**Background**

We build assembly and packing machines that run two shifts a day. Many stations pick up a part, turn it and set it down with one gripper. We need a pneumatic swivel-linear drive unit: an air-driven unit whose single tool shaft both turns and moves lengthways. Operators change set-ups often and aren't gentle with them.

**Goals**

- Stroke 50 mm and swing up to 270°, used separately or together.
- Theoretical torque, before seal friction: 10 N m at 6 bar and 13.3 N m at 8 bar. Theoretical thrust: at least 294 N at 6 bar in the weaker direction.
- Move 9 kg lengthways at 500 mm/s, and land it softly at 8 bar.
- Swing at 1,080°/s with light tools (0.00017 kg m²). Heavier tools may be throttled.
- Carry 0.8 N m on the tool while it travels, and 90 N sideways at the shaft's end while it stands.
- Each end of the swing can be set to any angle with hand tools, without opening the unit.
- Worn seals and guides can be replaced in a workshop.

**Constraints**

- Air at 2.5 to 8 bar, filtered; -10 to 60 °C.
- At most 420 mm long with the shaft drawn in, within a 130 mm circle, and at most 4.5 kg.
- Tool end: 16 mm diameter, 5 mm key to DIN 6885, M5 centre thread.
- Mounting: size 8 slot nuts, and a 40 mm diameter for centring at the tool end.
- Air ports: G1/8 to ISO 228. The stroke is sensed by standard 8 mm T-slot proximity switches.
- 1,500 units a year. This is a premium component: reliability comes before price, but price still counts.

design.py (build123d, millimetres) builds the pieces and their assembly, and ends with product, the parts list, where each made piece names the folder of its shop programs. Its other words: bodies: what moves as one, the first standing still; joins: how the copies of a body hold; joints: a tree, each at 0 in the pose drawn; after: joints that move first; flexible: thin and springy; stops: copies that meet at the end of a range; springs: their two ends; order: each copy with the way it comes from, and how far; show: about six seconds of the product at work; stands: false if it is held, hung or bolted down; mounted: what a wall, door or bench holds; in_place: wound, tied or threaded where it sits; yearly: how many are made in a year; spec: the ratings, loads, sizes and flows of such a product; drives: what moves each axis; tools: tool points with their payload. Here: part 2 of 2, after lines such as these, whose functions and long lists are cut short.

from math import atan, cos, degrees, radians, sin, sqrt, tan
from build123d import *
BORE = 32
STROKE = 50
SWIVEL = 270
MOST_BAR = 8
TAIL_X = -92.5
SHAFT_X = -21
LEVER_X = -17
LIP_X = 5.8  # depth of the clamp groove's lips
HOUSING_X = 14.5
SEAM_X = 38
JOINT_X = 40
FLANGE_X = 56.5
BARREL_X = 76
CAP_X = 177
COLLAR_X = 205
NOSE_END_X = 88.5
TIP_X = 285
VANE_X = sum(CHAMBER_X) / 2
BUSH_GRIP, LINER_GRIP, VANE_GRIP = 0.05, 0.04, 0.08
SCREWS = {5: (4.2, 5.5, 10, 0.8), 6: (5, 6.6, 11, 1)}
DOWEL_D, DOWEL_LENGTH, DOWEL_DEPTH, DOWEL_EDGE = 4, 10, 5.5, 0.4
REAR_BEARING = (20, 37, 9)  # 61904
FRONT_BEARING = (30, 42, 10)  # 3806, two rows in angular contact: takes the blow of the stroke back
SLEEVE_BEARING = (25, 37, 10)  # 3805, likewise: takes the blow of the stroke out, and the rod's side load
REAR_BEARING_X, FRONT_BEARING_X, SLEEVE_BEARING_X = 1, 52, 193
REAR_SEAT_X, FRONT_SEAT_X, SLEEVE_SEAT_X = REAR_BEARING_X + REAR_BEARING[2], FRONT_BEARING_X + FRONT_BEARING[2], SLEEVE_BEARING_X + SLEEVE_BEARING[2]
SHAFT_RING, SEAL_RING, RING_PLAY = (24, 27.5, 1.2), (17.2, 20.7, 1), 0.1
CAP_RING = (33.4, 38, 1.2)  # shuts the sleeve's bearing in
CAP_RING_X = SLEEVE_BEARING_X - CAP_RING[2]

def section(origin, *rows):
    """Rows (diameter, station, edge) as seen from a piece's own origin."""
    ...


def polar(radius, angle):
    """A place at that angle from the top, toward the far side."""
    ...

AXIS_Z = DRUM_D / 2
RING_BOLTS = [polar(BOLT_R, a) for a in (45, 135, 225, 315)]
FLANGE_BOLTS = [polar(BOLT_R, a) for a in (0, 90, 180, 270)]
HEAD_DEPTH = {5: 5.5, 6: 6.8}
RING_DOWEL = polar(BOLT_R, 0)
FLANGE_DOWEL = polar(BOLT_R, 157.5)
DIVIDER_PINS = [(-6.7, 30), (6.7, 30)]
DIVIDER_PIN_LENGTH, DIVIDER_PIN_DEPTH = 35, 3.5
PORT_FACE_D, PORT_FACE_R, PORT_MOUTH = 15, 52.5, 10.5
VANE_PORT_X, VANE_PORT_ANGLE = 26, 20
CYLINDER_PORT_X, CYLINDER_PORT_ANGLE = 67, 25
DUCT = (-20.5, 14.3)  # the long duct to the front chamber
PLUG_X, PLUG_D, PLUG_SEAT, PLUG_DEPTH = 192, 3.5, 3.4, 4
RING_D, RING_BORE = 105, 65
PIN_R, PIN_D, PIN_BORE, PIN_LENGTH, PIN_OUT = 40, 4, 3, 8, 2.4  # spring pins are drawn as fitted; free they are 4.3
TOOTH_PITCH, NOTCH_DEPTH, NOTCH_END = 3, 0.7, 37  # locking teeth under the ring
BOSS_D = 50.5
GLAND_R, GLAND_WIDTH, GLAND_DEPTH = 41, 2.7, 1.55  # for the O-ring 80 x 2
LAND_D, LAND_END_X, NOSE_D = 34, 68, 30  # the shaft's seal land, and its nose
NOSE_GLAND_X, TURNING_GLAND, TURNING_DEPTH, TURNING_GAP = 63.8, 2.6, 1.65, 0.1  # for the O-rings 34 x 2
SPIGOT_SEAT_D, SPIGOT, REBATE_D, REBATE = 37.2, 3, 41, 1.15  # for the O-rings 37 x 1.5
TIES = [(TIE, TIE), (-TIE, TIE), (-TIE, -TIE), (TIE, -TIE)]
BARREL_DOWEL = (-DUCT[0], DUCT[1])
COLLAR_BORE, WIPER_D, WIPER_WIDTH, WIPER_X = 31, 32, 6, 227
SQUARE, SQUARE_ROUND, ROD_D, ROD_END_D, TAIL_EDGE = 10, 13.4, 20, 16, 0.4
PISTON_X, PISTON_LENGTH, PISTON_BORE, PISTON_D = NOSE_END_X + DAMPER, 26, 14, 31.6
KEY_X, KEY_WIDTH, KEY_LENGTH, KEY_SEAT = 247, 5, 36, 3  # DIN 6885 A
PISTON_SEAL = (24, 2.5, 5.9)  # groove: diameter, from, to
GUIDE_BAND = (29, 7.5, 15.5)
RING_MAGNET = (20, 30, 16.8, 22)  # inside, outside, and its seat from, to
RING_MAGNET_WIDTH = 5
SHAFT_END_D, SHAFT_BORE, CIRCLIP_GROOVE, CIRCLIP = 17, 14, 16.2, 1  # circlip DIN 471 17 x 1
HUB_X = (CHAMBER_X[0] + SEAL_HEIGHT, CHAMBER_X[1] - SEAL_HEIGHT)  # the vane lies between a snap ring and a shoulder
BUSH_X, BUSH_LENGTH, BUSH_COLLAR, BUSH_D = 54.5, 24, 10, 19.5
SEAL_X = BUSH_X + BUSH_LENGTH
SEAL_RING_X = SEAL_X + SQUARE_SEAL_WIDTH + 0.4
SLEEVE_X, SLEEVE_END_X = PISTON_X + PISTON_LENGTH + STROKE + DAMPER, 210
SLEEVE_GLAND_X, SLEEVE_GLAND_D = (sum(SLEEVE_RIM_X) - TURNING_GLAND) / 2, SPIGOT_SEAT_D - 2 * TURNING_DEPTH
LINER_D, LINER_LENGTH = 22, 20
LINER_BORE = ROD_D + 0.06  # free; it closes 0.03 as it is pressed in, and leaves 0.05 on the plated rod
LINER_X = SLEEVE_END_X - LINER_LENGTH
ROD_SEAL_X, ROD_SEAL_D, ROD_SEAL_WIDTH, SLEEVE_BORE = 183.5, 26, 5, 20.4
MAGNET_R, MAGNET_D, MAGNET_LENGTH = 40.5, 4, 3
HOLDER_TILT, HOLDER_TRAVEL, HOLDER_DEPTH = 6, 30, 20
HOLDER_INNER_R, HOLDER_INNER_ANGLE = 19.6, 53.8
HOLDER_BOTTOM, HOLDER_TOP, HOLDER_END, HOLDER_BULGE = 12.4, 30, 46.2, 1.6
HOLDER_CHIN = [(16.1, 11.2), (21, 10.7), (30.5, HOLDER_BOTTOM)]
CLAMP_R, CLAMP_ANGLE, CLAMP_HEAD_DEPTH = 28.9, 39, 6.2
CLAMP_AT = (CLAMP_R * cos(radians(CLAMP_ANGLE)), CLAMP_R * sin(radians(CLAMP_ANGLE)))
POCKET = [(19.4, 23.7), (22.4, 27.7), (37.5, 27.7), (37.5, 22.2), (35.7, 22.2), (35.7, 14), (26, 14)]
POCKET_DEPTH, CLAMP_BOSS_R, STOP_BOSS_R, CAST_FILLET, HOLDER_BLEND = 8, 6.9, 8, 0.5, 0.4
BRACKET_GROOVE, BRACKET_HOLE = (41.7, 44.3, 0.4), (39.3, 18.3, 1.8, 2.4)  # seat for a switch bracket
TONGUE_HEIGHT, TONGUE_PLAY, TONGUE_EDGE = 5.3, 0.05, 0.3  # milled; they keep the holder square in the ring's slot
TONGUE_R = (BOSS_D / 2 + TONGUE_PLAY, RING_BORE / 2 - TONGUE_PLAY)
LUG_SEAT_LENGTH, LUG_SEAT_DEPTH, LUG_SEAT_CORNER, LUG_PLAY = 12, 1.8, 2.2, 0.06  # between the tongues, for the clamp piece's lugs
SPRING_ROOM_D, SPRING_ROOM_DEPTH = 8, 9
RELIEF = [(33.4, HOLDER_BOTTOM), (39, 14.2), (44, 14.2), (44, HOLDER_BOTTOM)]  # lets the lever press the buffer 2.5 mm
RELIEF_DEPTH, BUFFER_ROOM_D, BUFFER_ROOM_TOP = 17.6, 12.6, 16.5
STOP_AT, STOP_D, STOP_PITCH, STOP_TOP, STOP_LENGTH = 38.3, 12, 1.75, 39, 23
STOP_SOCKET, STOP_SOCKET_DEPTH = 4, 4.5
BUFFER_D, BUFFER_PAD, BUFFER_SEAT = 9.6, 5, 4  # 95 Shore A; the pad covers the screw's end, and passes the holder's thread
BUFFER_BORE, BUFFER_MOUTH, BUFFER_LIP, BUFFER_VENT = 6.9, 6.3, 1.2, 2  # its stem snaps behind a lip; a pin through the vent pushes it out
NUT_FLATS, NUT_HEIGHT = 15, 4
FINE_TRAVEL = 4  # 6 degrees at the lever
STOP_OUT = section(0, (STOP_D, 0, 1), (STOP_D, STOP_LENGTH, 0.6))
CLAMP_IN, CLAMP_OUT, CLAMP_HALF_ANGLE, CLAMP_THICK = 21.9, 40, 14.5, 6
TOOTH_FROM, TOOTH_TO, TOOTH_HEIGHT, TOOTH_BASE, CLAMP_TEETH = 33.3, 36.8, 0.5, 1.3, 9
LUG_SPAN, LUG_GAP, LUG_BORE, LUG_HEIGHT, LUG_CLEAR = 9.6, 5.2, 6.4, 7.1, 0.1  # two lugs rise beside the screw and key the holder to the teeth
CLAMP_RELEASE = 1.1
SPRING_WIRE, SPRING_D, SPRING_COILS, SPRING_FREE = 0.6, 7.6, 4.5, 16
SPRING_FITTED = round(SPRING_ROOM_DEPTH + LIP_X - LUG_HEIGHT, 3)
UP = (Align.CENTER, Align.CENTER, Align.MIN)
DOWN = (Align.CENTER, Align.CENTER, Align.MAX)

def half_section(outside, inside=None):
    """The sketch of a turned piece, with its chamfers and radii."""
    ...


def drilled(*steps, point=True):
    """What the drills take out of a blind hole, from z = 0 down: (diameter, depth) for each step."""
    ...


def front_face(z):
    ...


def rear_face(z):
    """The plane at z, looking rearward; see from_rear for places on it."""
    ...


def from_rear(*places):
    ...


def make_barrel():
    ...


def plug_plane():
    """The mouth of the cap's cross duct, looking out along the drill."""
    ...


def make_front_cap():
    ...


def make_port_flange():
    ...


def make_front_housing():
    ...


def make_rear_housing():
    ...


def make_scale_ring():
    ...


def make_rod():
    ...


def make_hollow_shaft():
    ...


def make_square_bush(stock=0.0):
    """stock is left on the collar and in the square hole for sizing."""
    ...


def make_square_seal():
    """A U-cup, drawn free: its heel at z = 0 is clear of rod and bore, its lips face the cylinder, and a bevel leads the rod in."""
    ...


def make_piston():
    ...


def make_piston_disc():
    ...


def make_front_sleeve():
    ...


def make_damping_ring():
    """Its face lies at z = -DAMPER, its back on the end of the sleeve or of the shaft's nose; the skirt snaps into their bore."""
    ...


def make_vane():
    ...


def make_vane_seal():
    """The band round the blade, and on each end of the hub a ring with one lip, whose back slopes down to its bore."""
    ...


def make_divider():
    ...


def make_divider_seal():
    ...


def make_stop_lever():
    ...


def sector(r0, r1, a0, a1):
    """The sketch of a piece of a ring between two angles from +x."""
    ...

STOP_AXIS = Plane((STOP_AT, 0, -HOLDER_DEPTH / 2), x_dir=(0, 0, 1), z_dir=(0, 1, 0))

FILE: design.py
def cast_screw_seat():
    """The clamp screw's counterbore and hole, as the wax die's pin forms them."""
    clear, head = SCREWS[6][1:3]
    with BuildPart() as pin:
        revolve(half_section(section(0, (head, 0), (head, CLAMP_HEAD_DEPTH, -CAST_FILLET), (clear, CLAMP_HEAD_DEPTH), (clear, HOLDER_DEPTH))), Axis.Z)
    return pin.part


def holder_outline():
    tip = polar(HOLDER_INNER_R, 90 - HOLDER_INNER_ANGLE)
    far = HOLDER_END + HOLDER_BULGE + 1
    with BuildSketch() as sketch:
        with BuildLine():
            Polyline(*HOLDER_CHIN, (far, HOLDER_BOTTOM), (far, HOLDER_TOP), (HOLDER_TOP / tan(radians(HOLDER_INNER_ANGLE)), HOLDER_TOP), tip)
            RadiusArc(tip, HOLDER_CHIN[0], HOLDER_INNER_R)
        make_face()
    return sketch.sketch


def lug_seat(stock=0.0):
    """The sketch of the room between the tongues, in which the clamp piece's lugs slide."""
    with BuildSketch() as sketch:
        with Locations(CLAMP_AT):
            RectangleRounded(LUG_SEAT_LENGTH, LUG_SPAN + 2 * (LUG_PLAY - stock), LUG_SEAT_CORNER - stock, rotation=CLAMP_ANGLE)
    return sketch.sketch


def tongues(stock=0.0):
    """As milled, or with the casting's stock on their flanks."""
    with BuildPart() as pair:
        with BuildSketch():
            add(sector(TONGUE_R[0] - stock, TONGUE_R[1] + stock, CLAMP_ANGLE - 30, CLAMP_ANGLE + 30))
            add(holder_outline(), mode=Mode.INTERSECT)
            add(lug_seat(stock), mode=Mode.SUBTRACT)
        extrude(amount=TONGUE_HEIGHT, dir=(0, 0, 1))
        if not stock:
            tips = pair.edges().group_by(Axis.Z)[-1]
            chamfer(tips.filter_by(GeomType.CIRCLE) + tips.filter_by(GeomType.LINE).sort_by_distance((*CLAMP_AT, TONGUE_HEIGHT))[:2], TONGUE_EDGE)
    return pair.part


def lever_room():
    """What the wax die's slide takes from the holder's underside: room for the lever, and for the buffer to bulge."""
    with BuildPart() as room:
        with BuildSketch():
            Polygon(*RELIEF, (RELIEF[-1][0], 0), (RELIEF[0][0], 0), align=None)
        extrude(amount=RELIEF_DEPTH, dir=(0, 0, -1))
        fillet(room.edges().filter_by(lambda e: e.center().Y > HOLDER_BOTTOM and e.center().Z < -1), CAST_FILLET)
        with Locations(STOP_AXIS):
            Cylinder(BUFFER_ROOM_D / 2, BUFFER_ROOM_TOP, align=UP)
        fillet(room.edges().group_by(Axis.Y)[-1], CAST_FILLET)
    return room.part


def holder_casting():
    """The left holder without its tongues, before machining; it lies on the ring with z = 0."""
    far = HOLDER_END + HOLDER_BULGE + 1
    with BuildPart() as holder:
        extrude(holder_outline(), HOLDER_DEPTH, dir=(0, 0, -1))
        with BuildSketch(Plane.XZ):
            with BuildLine():
                ThreePointArc((HOLDER_END, 0), (HOLDER_END + HOLDER_BULGE, -HOLDER_DEPTH / 2), (HOLDER_END, -HOLDER_DEPTH))
                Polyline((HOLDER_END, -HOLDER_DEPTH), (far, -HOLDER_DEPTH), (far, 0), (HOLDER_END, 0))
            make_face()
        extrude(amount=HOLDER_TOP, dir=(0, 1, 0), mode=Mode.SUBTRACT)
        top, face = holder.faces().sort_by(Axis.Y)[-1], holder.faces().sort_by(Axis.Z)[0]
        fillet(face.edges() + top.edges().sort_by(Axis.Z)[1:-1], HOLDER_BLEND)
        with BuildPart(mode=Mode.SUBTRACT) as recess:
            with BuildSketch(front_face(-HOLDER_DEPTH)) as pocket:
                Polygon(*POCKET, align=None)
                with Locations(CLAMP_AT):
                    Circle(CLAMP_BOSS_R, mode=Mode.SUBTRACT)
                fillet(pocket.vertices(), CAST_FILLET + 0.1)
            extrude(amount=POCKET_DEPTH, dir=(0, 0, 1))
            fillet(recess.faces().sort_by(Axis.Z)[-1].edges(), CAST_FILLET)
            with Locations(STOP_AXIS):
                Cylinder(STOP_BOSS_R, HOLDER_TOP, align=UP, mode=Mode.SUBTRACT)
        start, end, depth = BRACKET_GROOVE
        with Locations(((start + end) / 2, HOLDER_TOP, -HOLDER_DEPTH)):
            Box(end - start, 2 * HOLDER_TOP, 2 * depth, mode=Mode.SUBTRACT)
        add(lever_room(), mode=Mode.SUBTRACT)
        with Locations((*CLAMP_AT, -HOLDER_DEPTH)):
            add(cast_screw_seat(), mode=Mode.SUBTRACT)
    return holder.part


def make_left_holder():
    with BuildPart() as holder:
        add(holder_casting())
        add(tongues())
        extrude(lug_seat(), LUG_SEAT_DEPTH, dir=(0, 0, -1), mode=Mode.SUBTRACT)
        with Locations(CLAMP_AT):
            Cylinder(SPRING_ROOM_D / 2, SPRING_ROOM_DEPTH, align=DOWN, mode=Mode.SUBTRACT)
        with Locations(STOP_AXIS):
            Cylinder(STOP_D / 2, HOLDER_TOP, align=UP, mode=Mode.SUBTRACT)  # M12
        with Locations(rear_face(-HOLDER_DEPTH)), Locations(*from_rear(BRACKET_HOLE[:2])):
            add(drilled(BRACKET_HOLE[2:]), mode=Mode.SUBTRACT)
    return holder.part


def make_right_holder():
    with BuildPart() as holder:
        add(mirror(make_left_holder(), about=Plane.YZ, mode=Mode.PRIVATE))
    return holder.part


def clamp_outline():
    with BuildSketch() as outline:
        add(sector(CLAMP_IN, CLAMP_OUT, -CLAMP_HALF_ANGLE, CLAMP_HALF_ANGLE))
        fillet(outline.vertices(), 1)
    return outline.sketch


def clamp_lugs():
    with BuildSketch() as outline:
        add(sector(BOSS_D / 2 + LUG_CLEAR, RING_BORE / 2 - LUG_CLEAR, -CLAMP_HALF_ANGLE, CLAMP_HALF_ANGLE))
        Rectangle(2 * CLAMP_OUT, LUG_SPAN, mode=Mode.INTERSECT)
        Rectangle(2 * CLAMP_OUT, LUG_GAP, mode=Mode.SUBTRACT)
        with Locations((CLAMP_R, 0)):
            Circle(LUG_BORE / 2, mode=Mode.SUBTRACT)
        fillet(outline.vertices(), 0.5)
    return outline.sketch


def clamp_blank():
    """The clamp piece before its hole: it lies along +x from the drive's axis, its toothed face at z = 0."""
    with BuildPart() as clamp:
        extrude(clamp_outline(), CLAMP_THICK, dir=(0, 0, 1))
        extrude(clamp_lugs(), LUG_HEIGHT, dir=(0, 0, -1))
        with BuildPart(mode=Mode.PRIVATE) as tooth:
            with BuildSketch():
                with Locations(((TOOTH_FROM + TOOTH_TO) / 2, 0)):
                    Rectangle(TOOTH_TO - TOOTH_FROM, TOOTH_BASE)
            extrude(amount=TOOTH_HEIGHT, dir=(0, 0, -1), taper=45)
        with PolarLocations(0, CLAMP_TEETH, -TOOTH_PITCH * (CLAMP_TEETH - 1) / 2, TOOTH_PITCH * CLAMP_TEETH):
            add(tooth.part)
    return clamp.part


def make_clamp_piece():
    with BuildPart() as clamp:
        add(clamp_blank())
        with Locations((CLAMP_R, 0)):
            Cylinder(3, CLAMP_THICK, align=UP, mode=Mode.SUBTRACT)  # M6
    return clamp.part


def make_release_spring():
    with BuildPart() as spring:
        with BuildSketch():
            Circle(SPRING_D / 2)
            Circle(SPRING_D / 2 - SPRING_WIRE, mode=Mode.SUBTRACT)
        extrude(amount=SPRING_FITTED)
    return spring.part


def make_stop_screw():
    with BuildPart() as screw:
        revolve(half_section(STOP_OUT), Axis.Z)
        revolve(half_section(section(0, (BUFFER_MOUTH, 0), (BUFFER_MOUTH, BUFFER_LIP), (BUFFER_BORE, BUFFER_LIP), (BUFFER_BORE, BUFFER_SEAT),
                                     (BUFFER_VENT, BUFFER_SEAT), (BUFFER_VENT, STOP_LENGTH))), Axis.Z, mode=Mode.SUBTRACT)
        with Locations(front_face(STOP_LENGTH)):
            add(drilled((STOP_SOCKET, STOP_SOCKET_DEPTH + 1.5)), mode=Mode.SUBTRACT)
        with BuildSketch(front_face(STOP_LENGTH)):
            RegularPolygon(STOP_SOCKET / 2 + 0.03, 6, major_radius=False)
        extrude(amount=-STOP_SOCKET_DEPTH, mode=Mode.SUBTRACT)
    return screw.part


def make_stop_buffer():
    """Its pad lies on the screw's end at z = 0."""
    with BuildPart() as buffer:
        revolve(half_section(section(0, (BUFFER_D, -BUFFER_PAD, -0.5), (BUFFER_D, 0), (BUFFER_MOUTH, 0), (BUFFER_MOUTH, BUFFER_LIP),
                                     (BUFFER_BORE, BUFFER_LIP), (BUFFER_BORE, BUFFER_SEAT, 0.6))), Axis.Z)
    return buffer.part


NUT_CORNERS, NUT_EDGE = NUT_FLATS / cos(radians(30)), 0.3
NUT_OUT = section(0, (NUT_CORNERS + 0.2 - 2 * NUT_EDGE, 0), (NUT_CORNERS + 0.2, NUT_EDGE), (NUT_CORNERS + 0.2, NUT_HEIGHT - NUT_EDGE),
                  (NUT_CORNERS + 0.2 - 2 * NUT_EDGE, NUT_HEIGHT))
NUT_IN = section(0, (STOP_D, 0, 0.2), (STOP_D, NUT_HEIGHT, 0.2))


def make_lock_nut():
    with BuildPart() as nut:
        with BuildSketch():
            RegularPolygon(NUT_FLATS / 2, 6, major_radius=False)
        extrude(amount=NUT_HEIGHT)
        revolve(half_section(NUT_OUT, NUT_IN), Axis.Z, mode=Mode.INTERSECT)
    return nut.part


# Bought parts


def make_socket_screw(size, length):
    """ISO 4762."""
    head, socket = {5: (8.5, 4), 6: (10, 5)}[size]
    with BuildPart() as screw:
        revolve(half_section(section(0, (size, -length, 0.6), (size, 0), (head, 0), (head, size, 0.4))), Axis.Z)
        with BuildSketch(front_face(size)):
            RegularPolygon(socket / 2, 6, major_radius=False)
        extrude(amount=-0.55 * size, mode=Mode.SUBTRACT)
    return screw.part


def make_ring(inside, outside, width, edge=0.0):
    with BuildPart() as ring:
        revolve(half_section(section(0, (outside, 0, edge), (outside, width, edge)), section(0, (inside, 0), (inside, width))), Axis.Z)
    return ring.part


def make_bearing(bore, outside, width, inner):
    """The inner ring of a ball bearing, or its outer ring with the balls and their covers."""
    split = bore + 0.32 * (outside - bore)
    shield = outside - 0.24 * (outside - bore)
    with BuildPart() as ring:
        if inner:
            revolve(half_section(section(0, (split, 0), (split, width)), section(0, (bore, 0, 0.3), (bore, width, 0.3))), Axis.Z)
        else:
            revolve(half_section(section(0, (outside, 0, 0.3), (outside, width, 0.3)),
                                 section(0, (shield, 0), (shield, 0.3), (split + 0.2, 0.3), (split + 0.2, width - 0.3),
                                         (shield, width - 0.3), (shield, width))), Axis.Z)
    return ring.part


def make_o_ring(bore, cord):
    with BuildPart() as ring:
        Torus((bore + cord) / 2, cord / 2)
    return ring.part


def make_pin(d, length, edge=0.4):
    with BuildPart() as pin:
        revolve(half_section(section(0, (d, 0, edge), (d, length, edge))), Axis.Z)
    return pin.part


def make_split_ring(inside, outside, width, gap, edge=0.0):
    """A snap ring, a guide band or a spring pin; the gap is at -y."""
    with BuildPart() as ring:
        add(make_ring(inside, outside, width, edge))
        Box(gap, outside, width, align=(Align.CENTER, Align.MAX, Align.MIN), mode=Mode.SUBTRACT)
    return ring.part


def make_circlip():
    """DIN 471, 17 x 1."""
    with BuildPart() as clip:
        with BuildSketch():
            with Locations((0, 0.4)):
                Circle(9.9)
            with Locations((0, -10.2)):
                RectangleRounded(9.6, 4.6, 0.8)
            Circle(CIRCLIP_GROOVE / 2, mode=Mode.SUBTRACT)
            Rectangle(1.2, 14, align=(Align.CENTER, Align.MAX), mode=Mode.SUBTRACT)
            with Locations((-2.4, -10.7), (2.4, -10.7)):
                Circle(0.85, mode=Mode.SUBTRACT)
        extrude(amount=CIRCLIP)
    return clip.part


def make_key():
    with BuildPart() as key:
        with BuildSketch():
            SlotOverall(KEY_LENGTH, KEY_WIDTH)
        extrude(amount=KEY_WIDTH)
    return key.part


def make_ball():
    with BuildPart() as ball:
        Sphere(PLUG_D / 2)
    return ball.part


def make_piston_seal():
    """Compact double-acting seal, drawn free."""
    with BuildPart() as seal:
        revolve(half_section(section(0, (BORE + 1.1, 0, -1.2), (BORE + 1.1, 2.8, -1.2)),
                             section(0, (PISTON_SEAL[0] - 0.2, 0, -0.6), (PISTON_SEAL[0] - 0.2, 2.8, -0.6))), Axis.Z)
    return seal.part


def make_rod_seal():
    """U-cup, drawn free, with its lips toward z = 0."""
    with BuildPart() as seal:
        with BuildSketch(Plane.XZ):
            Polygon((13.3, 0.5), (13.3, 1.2), (13, 3), (13, ROD_SEAL_WIDTH), (10.2, ROD_SEAL_WIDTH), (10.2, 3), (9.7, 1.2), (10.1, 0.5),
                    (10.9, 0.5), (11.3, 2.6), (11.8, 2.6), (12.2, 0.5), align=None)
        revolve(axis=Axis.Z)
    return seal.part


def make_wiper():
    """Drawn free."""
    with BuildPart() as wiper:
        with BuildSketch(Plane.XZ):
            Polygon((15.6, 0), (16.1, 0.8), (16.1, WIPER_WIDTH), (12.5, WIPER_WIDTH), (10.5, 9), (9.75, 9), (9.75, 8.4), (11, 5), (11, 0), align=None)
        revolve(axis=Axis.Z)
    return wiper.part


def at(x, place=(0, 0), turn=0):
    """A piece on the drive's axis at station x, or at a place beside the axis."""
    return Plane((x, 0, AXIS_Z), x_dir=(0, 1, 0), z_dir=(1, 0, 0)).location * Rot(0, 0, turn) * Pos(*place)


def on_stop(side, height):
    """A place on the stop screw's axis; side 1 is the left holder, -1 the right."""
    return at(-HOLDER_DEPTH / 2, turn=side * HOLDER_TILT) * Plane((side * STOP_AT, height, 0), x_dir=(0, 0, 1), z_dir=(0, 1, 0)).location


def clamp_turn(side):
    return 90 - side * (90 - HOLDER_TILT - CLAMP_ANGLE)


if __name__ == "__main__":
    SIDES = (1, -1)
    back = Rot(180, 0, 0)
    dowel, divider_pin = make_pin(DOWEL_D, DOWEL_LENGTH), make_pin(DOWEL_D, DIVIDER_PIN_LENGTH)
    shaft_ring, spring = make_split_ring(*SHAFT_RING, 3), make_release_spring()
    short_m5, long_m5 = make_socket_screw(5, 25), make_socket_screw(5, 45)
    short_m6, long_m6 = make_socket_screw(6, 25), make_socket_screw(6, 35)
    turning_ring, barrel_ring, duct_ring = make_o_ring(LAND_D, 2), make_o_ring(37, 1.5), make_o_ring(4.5, 1.5)
    damper, clamp, stop, buffer, nut = make_damping_ring(), make_clamp_piece(), make_stop_screw(), make_stop_buffer(), make_lock_nut()
    assembly = Compound(children=[
        at(BARREL_X) * make_barrel(),  # Barrel-1
        at(CAP_X) * make_front_cap(),  # Front cap-1
        at(FLANGE_X) * make_port_flange(),  # Port flange-1
        at(SEAM_X) * make_front_housing(),  # Front housing-1
        at(0) * make_rear_housing(),  # Rear housing-1
        at(0) * make_scale_ring(),  # Scale ring-1
        at(VANE_X) * make_divider(),  # Divider-1
        at(VANE_X) * make_divider_seal(),  # Divider seal-1
        at(SHAFT_X) * make_hollow_shaft(),  # Hollow shaft-1
        at(VANE_X) * make_vane(),  # Vane-1
        at(VANE_X) * make_vane_seal(),  # Vane seal-1
        at(BUSH_X) * make_square_bush(),  # Square bush-1
        at(SEAL_X) * make_square_seal(),  # Square seal-1
        at(LEVER_X) * make_stop_lever(),  # Stop lever-1
        at(TAIL_X) * make_rod(),  # Rod-1
        at(PISTON_X) * make_piston(),  # Piston-1
        at(PISTON_X + RING_MAGNET[3]) * make_piston_disc(),  # Piston disc-1
        at(SLEEVE_X) * make_front_sleeve(),  # Front sleeve-1
        at(NOSE_END_X) * back * damper,  # Damping ring-1
        at(SLEEVE_X) * damper,  # Damping ring-2
        at(0, turn=HOLDER_TILT) * make_left_holder(),  # Left holder-1
        at(0, turn=-HOLDER_TILT) * make_right_holder(),  # Right holder-1
        *[at(LIP_X, turn=clamp_turn(side)) * clamp for side in SIDES],  # Clamp piece
        *[on_stop(side, STOP_TOP - STOP_LENGTH) * stop for side in SIDES],  # Stop screw
        *[on_stop(side, STOP_TOP - STOP_LENGTH) * buffer for side in SIDES],  # Stop buffer
        *[on_stop(side, HOLDER_TOP) * nut for side in SIDES],  # Lock nut
        *[at(-SPRING_ROOM_DEPTH, (CLAMP_R, 0), clamp_turn(side)) * spring for side in SIDES],  # Release spring
        *[at(CLAMP_HEAD_DEPTH - HOLDER_DEPTH, (CLAMP_R, 0), clamp_turn(side)) * back * short_m6 for side in SIDES],  # Clamp screw
        *[at(HEAD_DEPTH[5], place) * back * Rot(0, 0, 30) * long_m5 for place in RING_BOLTS],  # Housing screw
        *[at(BARREL_X - HEAD_DEPTH[5], place) * short_m5 for place in FLANGE_BOLTS],  # Flange screw
        *[at(FLANGE_X + HEAD_DEPTH[6], place) * back * short_m6 for place in TIES],  # Barrel screw
        *[at(COLLAR_X - HEAD_DEPTH[6], place) * long_m6 for place in TIES],  # Cap screw
        *[at(x - DOWEL_LENGTH / 2, place) * dowel for x, place in
          ((HOUSING_X, RING_DOWEL), (FLANGE_X, FLANGE_DOWEL), (BARREL_X, BARREL_DOWEL), (CAP_X, BARREL_DOWEL))],  # Dowel
        *[at(VANE_X - DIVIDER_PIN_LENGTH / 2, place) * divider_pin for place in DIVIDER_PINS],  # Divider pin
        at(-PIN_OUT, (0, PIN_R)) * Rot(0, 0, -30) * make_split_ring(PIN_BORE, PIN_D, PIN_LENGTH, 0.5, 0.3),  # Spring pin-1
        at(REAR_BEARING_X) * make_bearing(*REAR_BEARING, True),  # Rear bearing inner-1
        at(REAR_BEARING_X) * make_bearing(*REAR_BEARING, False),  # Rear bearing outer-1
        at(FRONT_BEARING_X) * make_bearing(*FRONT_BEARING, True),  # Front bearing inner-1
        at(FRONT_BEARING_X) * make_bearing(*FRONT_BEARING, False),  # Front bearing outer-1
        at(SLEEVE_BEARING_X) * make_bearing(*SLEEVE_BEARING, True),  # Sleeve bearing inner-1
        at(SLEEVE_BEARING_X) * make_bearing(*SLEEVE_BEARING, False),  # Sleeve bearing outer-1
        at(LEVER_X - CIRCLIP, turn=10) * make_circlip(),  # Circlip-1
        at(HUB_X[0] - SHAFT_RING[2]) * shaft_ring,  # Vane snap ring-1
        at(SEAL_RING_X + RING_PLAY) * make_split_ring(*SEAL_RING, 5),  # Seal snap ring-1
        at(SLEEVE_SEAT_X) * shaft_ring,  # Sleeve snap ring-1
        at(CAP_RING_X) * make_split_ring(*CAP_RING, 8),  # Cap snap ring-1
        at(LEVER_X, (0, -MAGNET_R)) * make_pin(MAGNET_D, MAGNET_LENGTH, 0.2),  # Lever magnet-1
        at(PISTON_X + RING_MAGNET[2]) * make_ring(*RING_MAGNET[:2], RING_MAGNET_WIDTH),  # Ring magnet-1
        at(PISTON_X + PISTON_SEAL[1] + 0.3) * make_piston_seal(),  # Piston seal-1
        at(PISTON_X + GUIDE_BAND[1] + 0.1) * make_split_ring(GUIDE_BAND[0], BORE - 0.08, GUIDE_BAND[2] - GUIDE_BAND[1] - 0.2, 1.5),  # Guide band-1
        at(LINER_X) * make_ring(LINER_BORE, LINER_D + LINER_GRIP, LINER_LENGTH, 0.3),  # Liner-1
        at(ROD_SEAL_X) * make_rod_seal(),  # Rod seal-1
        at(WIPER_X) * make_wiper(),  # Wiper-1
        at(JOINT_X + GLAND_DEPTH / 2) * make_o_ring(2 * GLAND_R - 2, 2),  # Housing O-ring-1
        *[at(x + TURNING_GLAND / 2) * turning_ring for x in (NOSE_GLAND_X, SLEEVE_GLAND_X)],  # Turning O-ring
        *[at(x) * barrel_ring for x in (BARREL_X - REBATE / 2, CAP_X + REBATE / 2)],  # Barrel O-ring
        *[at(x, DUCT) * duct_ring for x in (BARREL_X + REBATE / 2, CAP_X - REBATE / 2)],  # Duct O-ring
        at(CAP_X) * plug_plane().offset(-PLUG_D / 2 - 0.3).location * make_ball(),  # Duct plug-1
        at(KEY_X + KEY_LENGTH / 2) * Plane((0, ROD_END_D / 2 - KEY_SEAT, 0), x_dir=(0, 0, 1), z_dir=(0, 1, 0)).location * make_key(),  # Key-1
    ])


def made(name, material, finish, **more):
    return {name: {"folder": name.lower().replace(" ", "_"), "material": material, "finish": finish, **more}}


def bearing(name, bought, *grams):
    return {f"{name} {ring}": {"bought": bought, "material": "bearing steel 100Cr6", "finish": "steel", "grams": g} for ring, g in zip(("inner", "outer"), grams)}


def thread(male, d, pitch, start, end):
    return {"male": male, "d": d, "pitch": pitch, "from": list(start), "to": list(end)}


def point(location):
    return [round(v, 3) for v in location.position]


def way(location):
    return [round(v, 5) for v in Plane(location).z_dir]


ANODISED, REARWARD, FORWARD = "aluminium", [-1, 0, 0], [1, 0, 0]
SET_SWING = SWIVEL / 2 - HOLDER_TRAVEL  # to each stop, as the holders stand
RELEASE_TURN = round(360 * CLAMP_RELEASE / SCREWS[6][3])
HANDS = {"left": (1, 1, "Left holder-1"), "right": (-1, 2, "Right holder-1")}  # side, copy number, holder


def put(copies, direction, travel, **more):
    return {"put": [copies] if isinstance(copies, str) else copies, "from": direction, "travel": travel, **more}


def every(name, count):
    return [f"{name}-{k + 1}" for k in range(count)]


def air(x, angle, chamber):
    """The way from a port to a point (x, y, z from the axis) in its chamber."""
    y, z = polar(PORT_FACE_R - 2, angle)
    return {"of": "air", "bar": MOST_BAR, "in": [x, round(y, 2), round(AXIS_Z + z, 2)],
            "out": [chamber[0], round(chamber[1], 2), round(AXIS_Z + chamber[2], 2)], "bore": 2.5}


def released(hand):
    """The clamp screw is undone, and the spring pushes the clamp piece out of the ring's teeth."""
    return {f"{hand} clamp screw": RELEASE_TURN, f"{hand} clamp": CLAMP_RELEASE}


def stop_joints(hand):
    """What is set by hand on one holder: its place on the ring, and the fine adjustment."""
    side, n, holder = HANDS[hand]
    clamp_at, stop_at = point(at(0, (CLAMP_R, 0), clamp_turn(side))), on_stop(side, HOLDER_TOP)
    fine = round(360 * FINE_TRAVEL / STOP_PITCH)
    out_of_the_way = {f"{other} holder": HOLDER_TRAVEL for other in HANDS if other != hand} | {"swivel": -side * SWIVEL / 2}
    return [
        {"name": f"{hand} holder", "type": "hinge", "on": "body", "moves": f"{hand} holder", "at": [0, 0, AXIS_Z], "axis": [side, 0, 0],
         "range": [HOLDER_TRAVEL - SWIVEL, HOLDER_TRAVEL], "after": {**released(hand), **out_of_the_way}, "holds_by": [f"Clamp piece-{n}", "Scale ring-1"]},
        {"name": f"{hand} clamp", "type": "slide", "on": f"{hand} holder", "moves": f"{hand} clamp", "at": clamp_at, "axis": FORWARD,
         "range": [0, CLAMP_RELEASE], "after": {f"{hand} clamp screw": RELEASE_TURN}, "holds_by": [f"Clamp screw-{n}", holder]},
        {"name": f"{hand} clamp screw", "type": "screw", "on": f"{hand} clamp", "moves": f"{hand} clamp screw", "at": clamp_at, "axis": REARWARD,
         "pitch": SCREWS[6][3], "range": [0, round(360 * CLAMP_THICK / SCREWS[6][3])], "comes_out": True, "holds_by": [f"Clamp screw-{n}", holder]},
        # The range is the fine adjustment's; the screw itself has no end stop and can be turned right out
        {"name": f"{hand} stop", "type": "screw", "on": f"{hand} holder", "moves": f"{hand} stop", "at": point(stop_at), "axis": way(stop_at),
         "pitch": STOP_PITCH, "range": [-fine, 0], "after": {f"{hand} lock nut": fine}, "holds_by": [f"Lock nut-{n}", holder]},
        {"name": f"{hand} lock nut", "type": "screw", "on": f"{hand} stop", "moves": f"{hand} lock nut", "at": point(stop_at), "axis": way(stop_at),
         "pitch": STOP_PITCH, "range": [0, round(360 * (STOP_TOP - HOLDER_TOP + 0.5) / STOP_PITCH)], "comes_out": True, "holds_by": [f"Lock nut-{n}", holder]},
    ]


def stop_steps(hand):
    side, n, holder = HANDS[hand]
    along = way(on_stop(side, 0))
    return [
        {"group": f"{hand} stop", "steps": [{"put": [f"Stop screw-{n}"]}, put(f"Stop buffer-{n}", [-v for v in along], 10)]},
        {"group": f"{hand} holder", "steps": [{"put": [holder]}, put(f"Release spring-{n}", FORWARD, 20)]},
        put(f"@{hand} holder", REARWARD, 90), put(f"Clamp screw-{n}", REARWARD, 40), put(f"@{hand} stop", along, 30), put(f"Lock nut-{n}", along, 12),
    ]


def release_spring(hand):
    side, n, holder = HANDS[hand]
    start, end = (point(at(x - SPRING_ROOM_DEPTH, (CLAMP_R, 0), clamp_turn(side))) for x in (0, SPRING_FITTED))
    return {"copy": f"Release spring-{n}", "from": [f"{hand} holder", start], "to": [f"{hand} clamp", end]}


def holder_thread(side):
    return [thread(False, STOP_D, STOP_PITCH, *[(side * STOP_AT, y, -HOLDER_DEPTH / 2) for y in (BUFFER_ROOM_TOP, HOLDER_TOP)])]


product = {
    "name": "Pneumatic swivel-linear drive unit, 32 mm bore, 50 mm stroke, 270 degrees",
    "yearly": 1500,
    "pieces": {
        **made("Barrel", "aluminium 6063-T6", ANODISED),
        **made("Front cap", "aluminium 6063-T6", ANODISED),
        **made("Port flange", "aluminium 6061-T6", ANODISED),
        **made("Front housing", "aluminium 6061-T6", ANODISED),
        **made("Rear housing", "aluminium 6061-T6", ANODISED),
        **made("Scale ring", "aluminium 6061-T6", ANODISED),
        **made("Divider", "PA6-GF30", "black plastic"),
        **made("Divider seal", "TPU", "#d9c98a plastic"),
        **made("Hollow shaft", "steel C45", "nickel"),
        **made("Vane", "PA6-GF30", "black plastic"),
        **made("Vane seal", "TPU", "#d9c98a plastic"),
        **made("Square bush", "sintered bronze", "bronze"),
        **made("Square seal", "TPU", "#d9c98a plastic"),
        **made("Stop lever", "aluminium 6061-T6", ANODISED),
        **made("Rod", "alloy steel 42CrMo4", "chrome"),
        **made("Piston", "aluminium 6061-T6", "aluminium", set=True),
        **made("Piston disc", "aluminium 6061-T6", "aluminium"),
        **made("Front sleeve", "stainless steel 303", "stainless steel"),
        **made("Damping ring", "TPU", "#d9c98a plastic"),
        **made("Left holder", "stainless steel 304", "stainless steel", threads=holder_thread(1)),
        **made("Right holder", "stainless steel 304", "stainless steel", threads=holder_thread(-1)),
        **made("Clamp piece", "sintered steel", "steel"),
        **made("Release spring", "stainless steel 304", "stainless steel"),
        **made("Stop screw", "stainless steel 303", "stainless steel", threads=[thread(True, STOP_D, STOP_PITCH, (0, 0, 0), (0, 0, STOP_LENGTH))]),
        **made("Stop buffer", "TPU", "#d9c98a plastic"),
        **made("Lock nut", "free-cutting steel 11SMnPb30", "zinc steel", threads=[thread(False, STOP_D, STOP_PITCH, (0, 0, 0), (0, 0, NUT_HEIGHT))]),
        "Clamp screw": {"bought": "ISO4762 M6x25", "finish": "zinc steel"},
        "Housing screw": {"bought": "ISO4762 M5x45", "finish": "zinc steel"},
        "Flange screw": {"bought": "ISO4762 M5x25", "finish": "zinc steel"},
        "Barrel screw": {"bought": "ISO4762 M6x25", "finish": "zinc steel"},
        "Cap screw": {"bought": "ISO4762 M6x35", "finish": "zinc steel"},
        "Dowel": {"bought": "ISO2338 4x10"},
        "Divider pin": {"bought": "ISO2338 4x35"},
        "Spring pin": {"bought": "slotted spring pin ISO 13337 4 x 8", "material": "spring steel", "finish": "steel", "grams": 0.4},
        **bearing("Rear bearing", "ball bearing 61904-2RS 20 x 37 x 9", 13, 25),
        **bearing("Front bearing", "double-row angular contact ball bearing 3806-2RS 30 x 42 x 10", 14, 24),
        **bearing("Sleeve bearing", "double-row angular contact ball bearing 3805-2RS 25 x 37 x 10", 12, 21),
        "Circlip": {"bought": "circlip DIN 471 17 x 1", "material": "spring steel", "finish": "steel", "flexible": True, "grams": 0.8},
        "Seal snap ring": {"bought": "snap ring SB 20 (circlip for a bore)", "material": "spring steel", "finish": "steel", "flexible": True, "grams": 0.7},
        "Vane snap ring": {"bought": "snap ring SW 25 (circlip for a shaft)", "material": "spring steel", "finish": "steel", "flexible": True, "grams": 1.3},
        "Sleeve snap ring": {"bought": "snap ring SW 25 (circlip for a shaft)", "material": "spring steel", "finish": "steel", "flexible": True, "grams": 1.3},
        "Cap snap ring": {"bought": "snap ring SB 37 (circlip for a bore)", "material": "spring steel", "finish": "steel", "flexible": True, "grams": 2.3},
        "Lever magnet": {"bought": "MAGNET 4x3"},
        "Ring magnet": {"bought": "bonded ferrite ring magnet 30 x 20 x 5", "material": "ferrite", "finish": "dark grey plastic", "grams": 7},
        "Piston seal": {"bought": "double-acting pneumatic piston seal 32 x 24, polyurethane", "material": "TPU", "finish": "#d9c98a plastic", "grams": 1.2},

        "Guide band": {"bought": "piston guide band 32 x 29 x 8", "material": "acetal (POM)", "finish": "white plastic", "flexible": True, "grams": 1.5},
        "Liner": {"bought": "plain bearing bush 20 x 22 x 20, bronze with PTFE", "material": "phosphor bronze", "finish": "bronze", "grams": 11},
        "Rod seal": {"bought": "pneumatic rod seal 20 x 26 x 4.5, polyurethane", "material": "TPU", "finish": "#d9c98a plastic", "grams": 1},
        "Wiper": {"bought": "rod wiper 20 x 32 x 6/9, polyurethane in a steel case", "material": "TPU", "finish": "#d9c98a plastic", "grams": 7},
        "Housing O-ring": {"bought": "ORING 80x2", "material": "rubber NBR"},
        "Turning O-ring": {"bought": "ORING 34x2", "material": "rubber NBR"},
        "Barrel O-ring": {"bought": "ORING 37x1.5", "material": "rubber NBR"},
        "Duct O-ring": {"bought": "ORING 4.5x1.5", "material": "rubber NBR"},
        "Duct plug": {"bought": "BALL 3.5"},
        "Key": {"bought": "parallel key DIN 6885 A 5 x 5 x 36", "material": "steel C45", "finish": "steel", "grams": 6.9},
    },
    "bodies": {
        "body": ["Barrel-1"],
        "rotor": ["Hollow shaft-1", "Vane-1", "Vane seal-1", "Square bush-1", "Square seal-1", "Stop lever-1", "Lever magnet-1", "Circlip-1",
                  "Rear bearing inner-1", "Front bearing inner-1", "Damping ring-1", "Vane snap ring-1", "Seal snap ring-1"],
        "rod": ["Rod-1", "Piston-1", "Piston disc-1", "Ring magnet-1", "Piston seal-1", "Guide band-1", "Key-1"],
        "sleeve": ["Front sleeve-1", "Liner-1", "Rod seal-1", "Turning O-ring-2", "Sleeve bearing inner-1", "Sleeve snap ring-1", "Damping ring-2"],
        **{f"{hand} {body}": copies for hand, (side, n, holder) in HANDS.items() for body, copies in (
            ("holder", [holder, f"Release spring-{n}"]), ("clamp screw", [f"Clamp screw-{n}"]), ("clamp", [f"Clamp piece-{n}"]),
            ("stop", [f"Stop screw-{n}", f"Stop buffer-{n}"]), ("lock nut", [f"Lock nut-{n}"]))},
    },
    "joins": [
        ["Vane-1", "Hollow shaft-1", "press"], ["Vane seal-1", "Vane-1", "overmould"], ["Divider seal-1", "Divider-1", "overmould"],
        ["Square bush-1", "Hollow shaft-1", "press"], ["Square seal-1", "Hollow shaft-1", "press"], ["Lever magnet-1", "Stop lever-1", "glue"],
        ["Front bearing inner-1", "Hollow shaft-1", "press"], ["Rear bearing outer-1", "Rear housing-1", "press"],
        ["Sleeve bearing outer-1", "Front cap-1", "press"], ["Liner-1", "Front sleeve-1", "press"], ["Wiper-1", "Front cap-1", "press"],
        ["Damping ring-1", "Hollow shaft-1", "snap"], ["Damping ring-2", "Front sleeve-1", "snap"],
        ["Piston-1", "Rod-1", "crimp"], ["Key-1", "Rod-1", "press"], ["Spring pin-1", "Scale ring-1", "press"], ["Duct plug-1", "Front cap-1", "press"],
        ["Stop buffer-1", "Stop screw-1", "snap"], ["Stop buffer-2", "Stop screw-2", "snap"],
    ],
    "joints": [
        {"name": "swivel", "type": "hinge", "on": "body", "moves": "rotor", "at": [VANE_X, 0, AXIS_Z], "axis": FORWARD, "range": [-SWIVEL / 2, SWIVEL / 2],
         "after": {"left holder": HOLDER_TRAVEL, "right holder": HOLDER_TRAVEL}},
        {"name": "stroke", "type": "slide", "on": "rotor", "moves": "rod", "at": [PISTON_X, 0, AXIS_Z], "axis": FORWARD, "range": [0, STROKE]},
        # The sleeve has no drive: it turns only while the piston lies on its damping ring.
        {"name": "sleeve", "type": "hinge", "on": "body", "moves": "sleeve", "at": [SLEEVE_BEARING_X + SLEEVE_BEARING[2] / 2, 0, AXIS_Z], "axis": FORWARD},
        *stop_joints("left"), *stop_joints("right"),
    ],
    "stops": [
        {"joint": "swivel", "at": SWIVEL / 2, "between": ["Stop lever-1", "Stop buffer-1"]},
        {"joint": "swivel", "at": -SWIVEL / 2, "between": ["Stop lever-1", "Stop buffer-2"]},
        {"joint": "stroke", "at": 0, "between": ["Piston-1", "Damping ring-1"]},
        {"joint": "stroke", "at": STROKE, "between": ["Piston disc-1", "Damping ring-2"]},
    ],
    "springs": [release_spring(hand) for hand in HANDS],
    # Supply: compressed air, 2.5 to 8 bar, from two 5/2 valves outside the unit; their dump valve is the stop. There is no electric part.
    # Swivel: the two ports in the rear housing, each through a 3 mm duct to its side of the divider. Rated at 6 bar, peak at 8 bar.
    # Stroke out: the far port in the flange, through a 3 mm duct to the room round the shaft's nose.
    # Stroke back: the near port in the flange, through the barrel's long duct and the cap's cross drilling.
    # The piston turns with the swivel, but that moves no air. While the rod slides, the torque on it is 0.8 N m at most (1.3 MPa in the bush).
    # Stroke's ends: 9 kg at 500 mm/s and 8 bar press a damping ring 1.8 mm, with 2.5 kN; its bearing stands over 5 kN along the axis.
    # Swivel's ends: the load's inertia is 0.00017 kg m2 at most at full speed, which at 8 bar presses a buffer 1.5 of its 2.5 mm, with 0.8 kN.
    # A larger inertia is throttled, so that it lands with 0.2 J at most.
    "drives": [
        {"joint": "swivel", "by": ["Rear housing-1", "Vane-1"], "rated": 10, "peak": 13.3, "speed": 1080, "brake": False},
        {"joint": "stroke", "by": ["Barrel-1", "Piston-1"], "rated": 294, "peak": 392, "speed": 500, "brake": False, "with": "swivel"},
    ],
    "tools": [{"on": "Rod-1", "at": [TIP_X, 0, AXIS_Z], "payload_kg": 9}],
    # All screws but the two clamp screws go in with thread locker. M5 is tightened to 5 N m, M6 to 7. Seals and guides are greased.
    "order": [
        {"put": ["Front housing-1"]},
        {"group": "shaft", "steps": [{"put": ["Hollow shaft-1"]}, put("Square bush-1", FORWARD, 45), put("Square seal-1", FORWARD, 20),
                                     put("Seal snap ring-1", FORWARD, 10), put("Damping ring-1", FORWARD, 10),
                                     put(["Front bearing inner-1", "Front bearing outer-1"], REARWARD, 90)]},
        put("@shaft", FORWARD, 90),
        put(every("Divider pin", 2), REARWARD, 20),
        {"group": "divider", "steps": [{"put": ["Divider-1"]}, {"put": ["Divider seal-1"], "in_place": "poured"}]},  # injected in a mould
        {"group": "vane", "steps": [{"put": ["Vane-1"]}, {"put": ["Vane seal-1"], "in_place": "poured"},  # injected in a mould
                                    put("@divider", [0, 0, 1], 15)]},  # laid on the hub from the side, so that no lip passes another
        put("@vane", REARWARD, 80),
        put("Vane snap ring-1", REARWARD, 50),
        put("Housing O-ring-1", REARWARD, 70),
        {"group": "rear housing", "steps": [{"put": ["Rear housing-1"]}, put(["Rear bearing inner-1", "Rear bearing outer-1"], REARWARD, 15)]},
        put("@rear housing", REARWARD, 70),  # its bearing centres it on the shaft before its bore meets the lips
        *[put(f"Clamp piece-{n}", [0, *[round(v, 4) for v in polar(1, 90 - clamp_turn(side))]], 35) for side, n, holder in HANDS.values()],
        put("Dowel-1", REARWARD, 25),
        put("Scale ring-1", REARWARD, 40),
        put(every("Housing screw", 4), REARWARD, 55),
        put("Spring pin-1", REARWARD, 10),
        {"group": "lever", "steps": [{"put": ["Stop lever-1"]}, put("Lever magnet-1", REARWARD, 6)]},
        put("@lever", REARWARD, 25),
        put("Circlip-1", REARWARD, 6),
        *stop_steps("left"), *stop_steps("right"),
        put("Dowel-2", FORWARD, 12),
        {"group": "cylinder", "steps": [
            {"put": ["Barrel-1"]}, put(["Dowel-3", "Duct O-ring-1", "Barrel O-ring-1"], REARWARD, 12), put("Port flange-1", REARWARD, 15),
            put(every("Barrel screw", 4), REARWARD, 35), put("Turning O-ring-1", REARWARD, 10)]},
        put("@cylinder", FORWARD, 45),
        put(every("Flange screw", 4), FORWARD, 35),
        {"group": "rod", "steps": [
            {"put": ["Rod-1"]}, put("Piston disc-1", REARWARD, 215), put("Ring magnet-1", REARWARD, 215), put("Piston-1", REARWARD, 215),
            put("Guide band-1", REARWARD, 215), put("Piston seal-1", REARWARD, 215)]},
        put("@rod", FORWARD, 280),
        put(["Dowel-4", "Duct O-ring-2", "Barrel O-ring-2"], FORWARD, 115),
        {"group": "cap", "steps": [
            {"put": ["Front cap-1"]}, put("Duct plug-1", way(at(CAP_X) * plug_plane().location), 6),
            put(["Sleeve bearing inner-1", "Sleeve bearing outer-1"], REARWARD, 30), put("Cap snap ring-1", REARWARD, 20),
            {"group": "sleeve", "steps": [{"put": ["Front sleeve-1"]}, put("Liner-1", FORWARD, 25), put("Rod seal-1", REARWARD, 15),
                                          put("Turning O-ring-2", REARWARD, 15), put("Damping ring-2", REARWARD, 10)]},
            put("@sleeve", REARWARD, 40), put("Sleeve snap ring-1", FORWARD, 35), put("Wiper-1", FORWARD, 12)]},
        put("@cap", FORWARD, 125),
        put(every("Cap screw", 4), FORWARD, 45),
        put("Key-1", [0, 0, 1], 6),
    ],
    "show": [
        {"move": {"swivel": -SET_SWING}, "seconds": 0.8},
        {"move": {"stroke": STROKE}, "seconds": 0.7},
        {"move": {"stroke": 0}, "seconds": 0.7},
        {"move": {"swivel": SET_SWING}, "seconds": 1.4},
        {"move": {"stroke": STROKE}, "seconds": 0.7},
        {"move": {"stroke": 0, "swivel": 0}, "seconds": 1.4},
    ],
    "stands": False,
    "mounted": ["Barrel-1"],  # by slot nuts; lever and rod run in the open, so the machine that takes it guards them
    "spec": {
        "grams": 3385,
        "mates": [["Rear housing-1", "G1/8"], ["Port flange-1", "G1/8"]],
        "loads": [{"in": "Barrel-1", "bar": MOST_BAR}, {"in": "Rear housing-1", "bar": MOST_BAR}, {"joint": "swivel", "newton_metres": 13.3},
                  {"joint": "stroke", "newtons": 565}, {"on": "Rod-1", "newtons": 90, "way": [0, 0, -1], "at": [TIP_X, 0, AXIS_Z]}],
        "flows": [
            air(VANE_PORT_X, VANE_PORT_ANGLE, (VANE_X, *polar(27, 90))),
            air(VANE_PORT_X, -VANE_PORT_ANGLE, (VANE_X, *polar(27, -90))),
            air(CYLINDER_PORT_X, CYLINDER_PORT_ANGLE, (LAND_END_X + 3, *polar(17, 180))),
            air(CYLINDER_PORT_X, -CYLINDER_PORT_ANGLE, (PISTON_X + PISTON_LENGTH + STROKE / 2, *polar(13, 180))),
        ],
    },
}
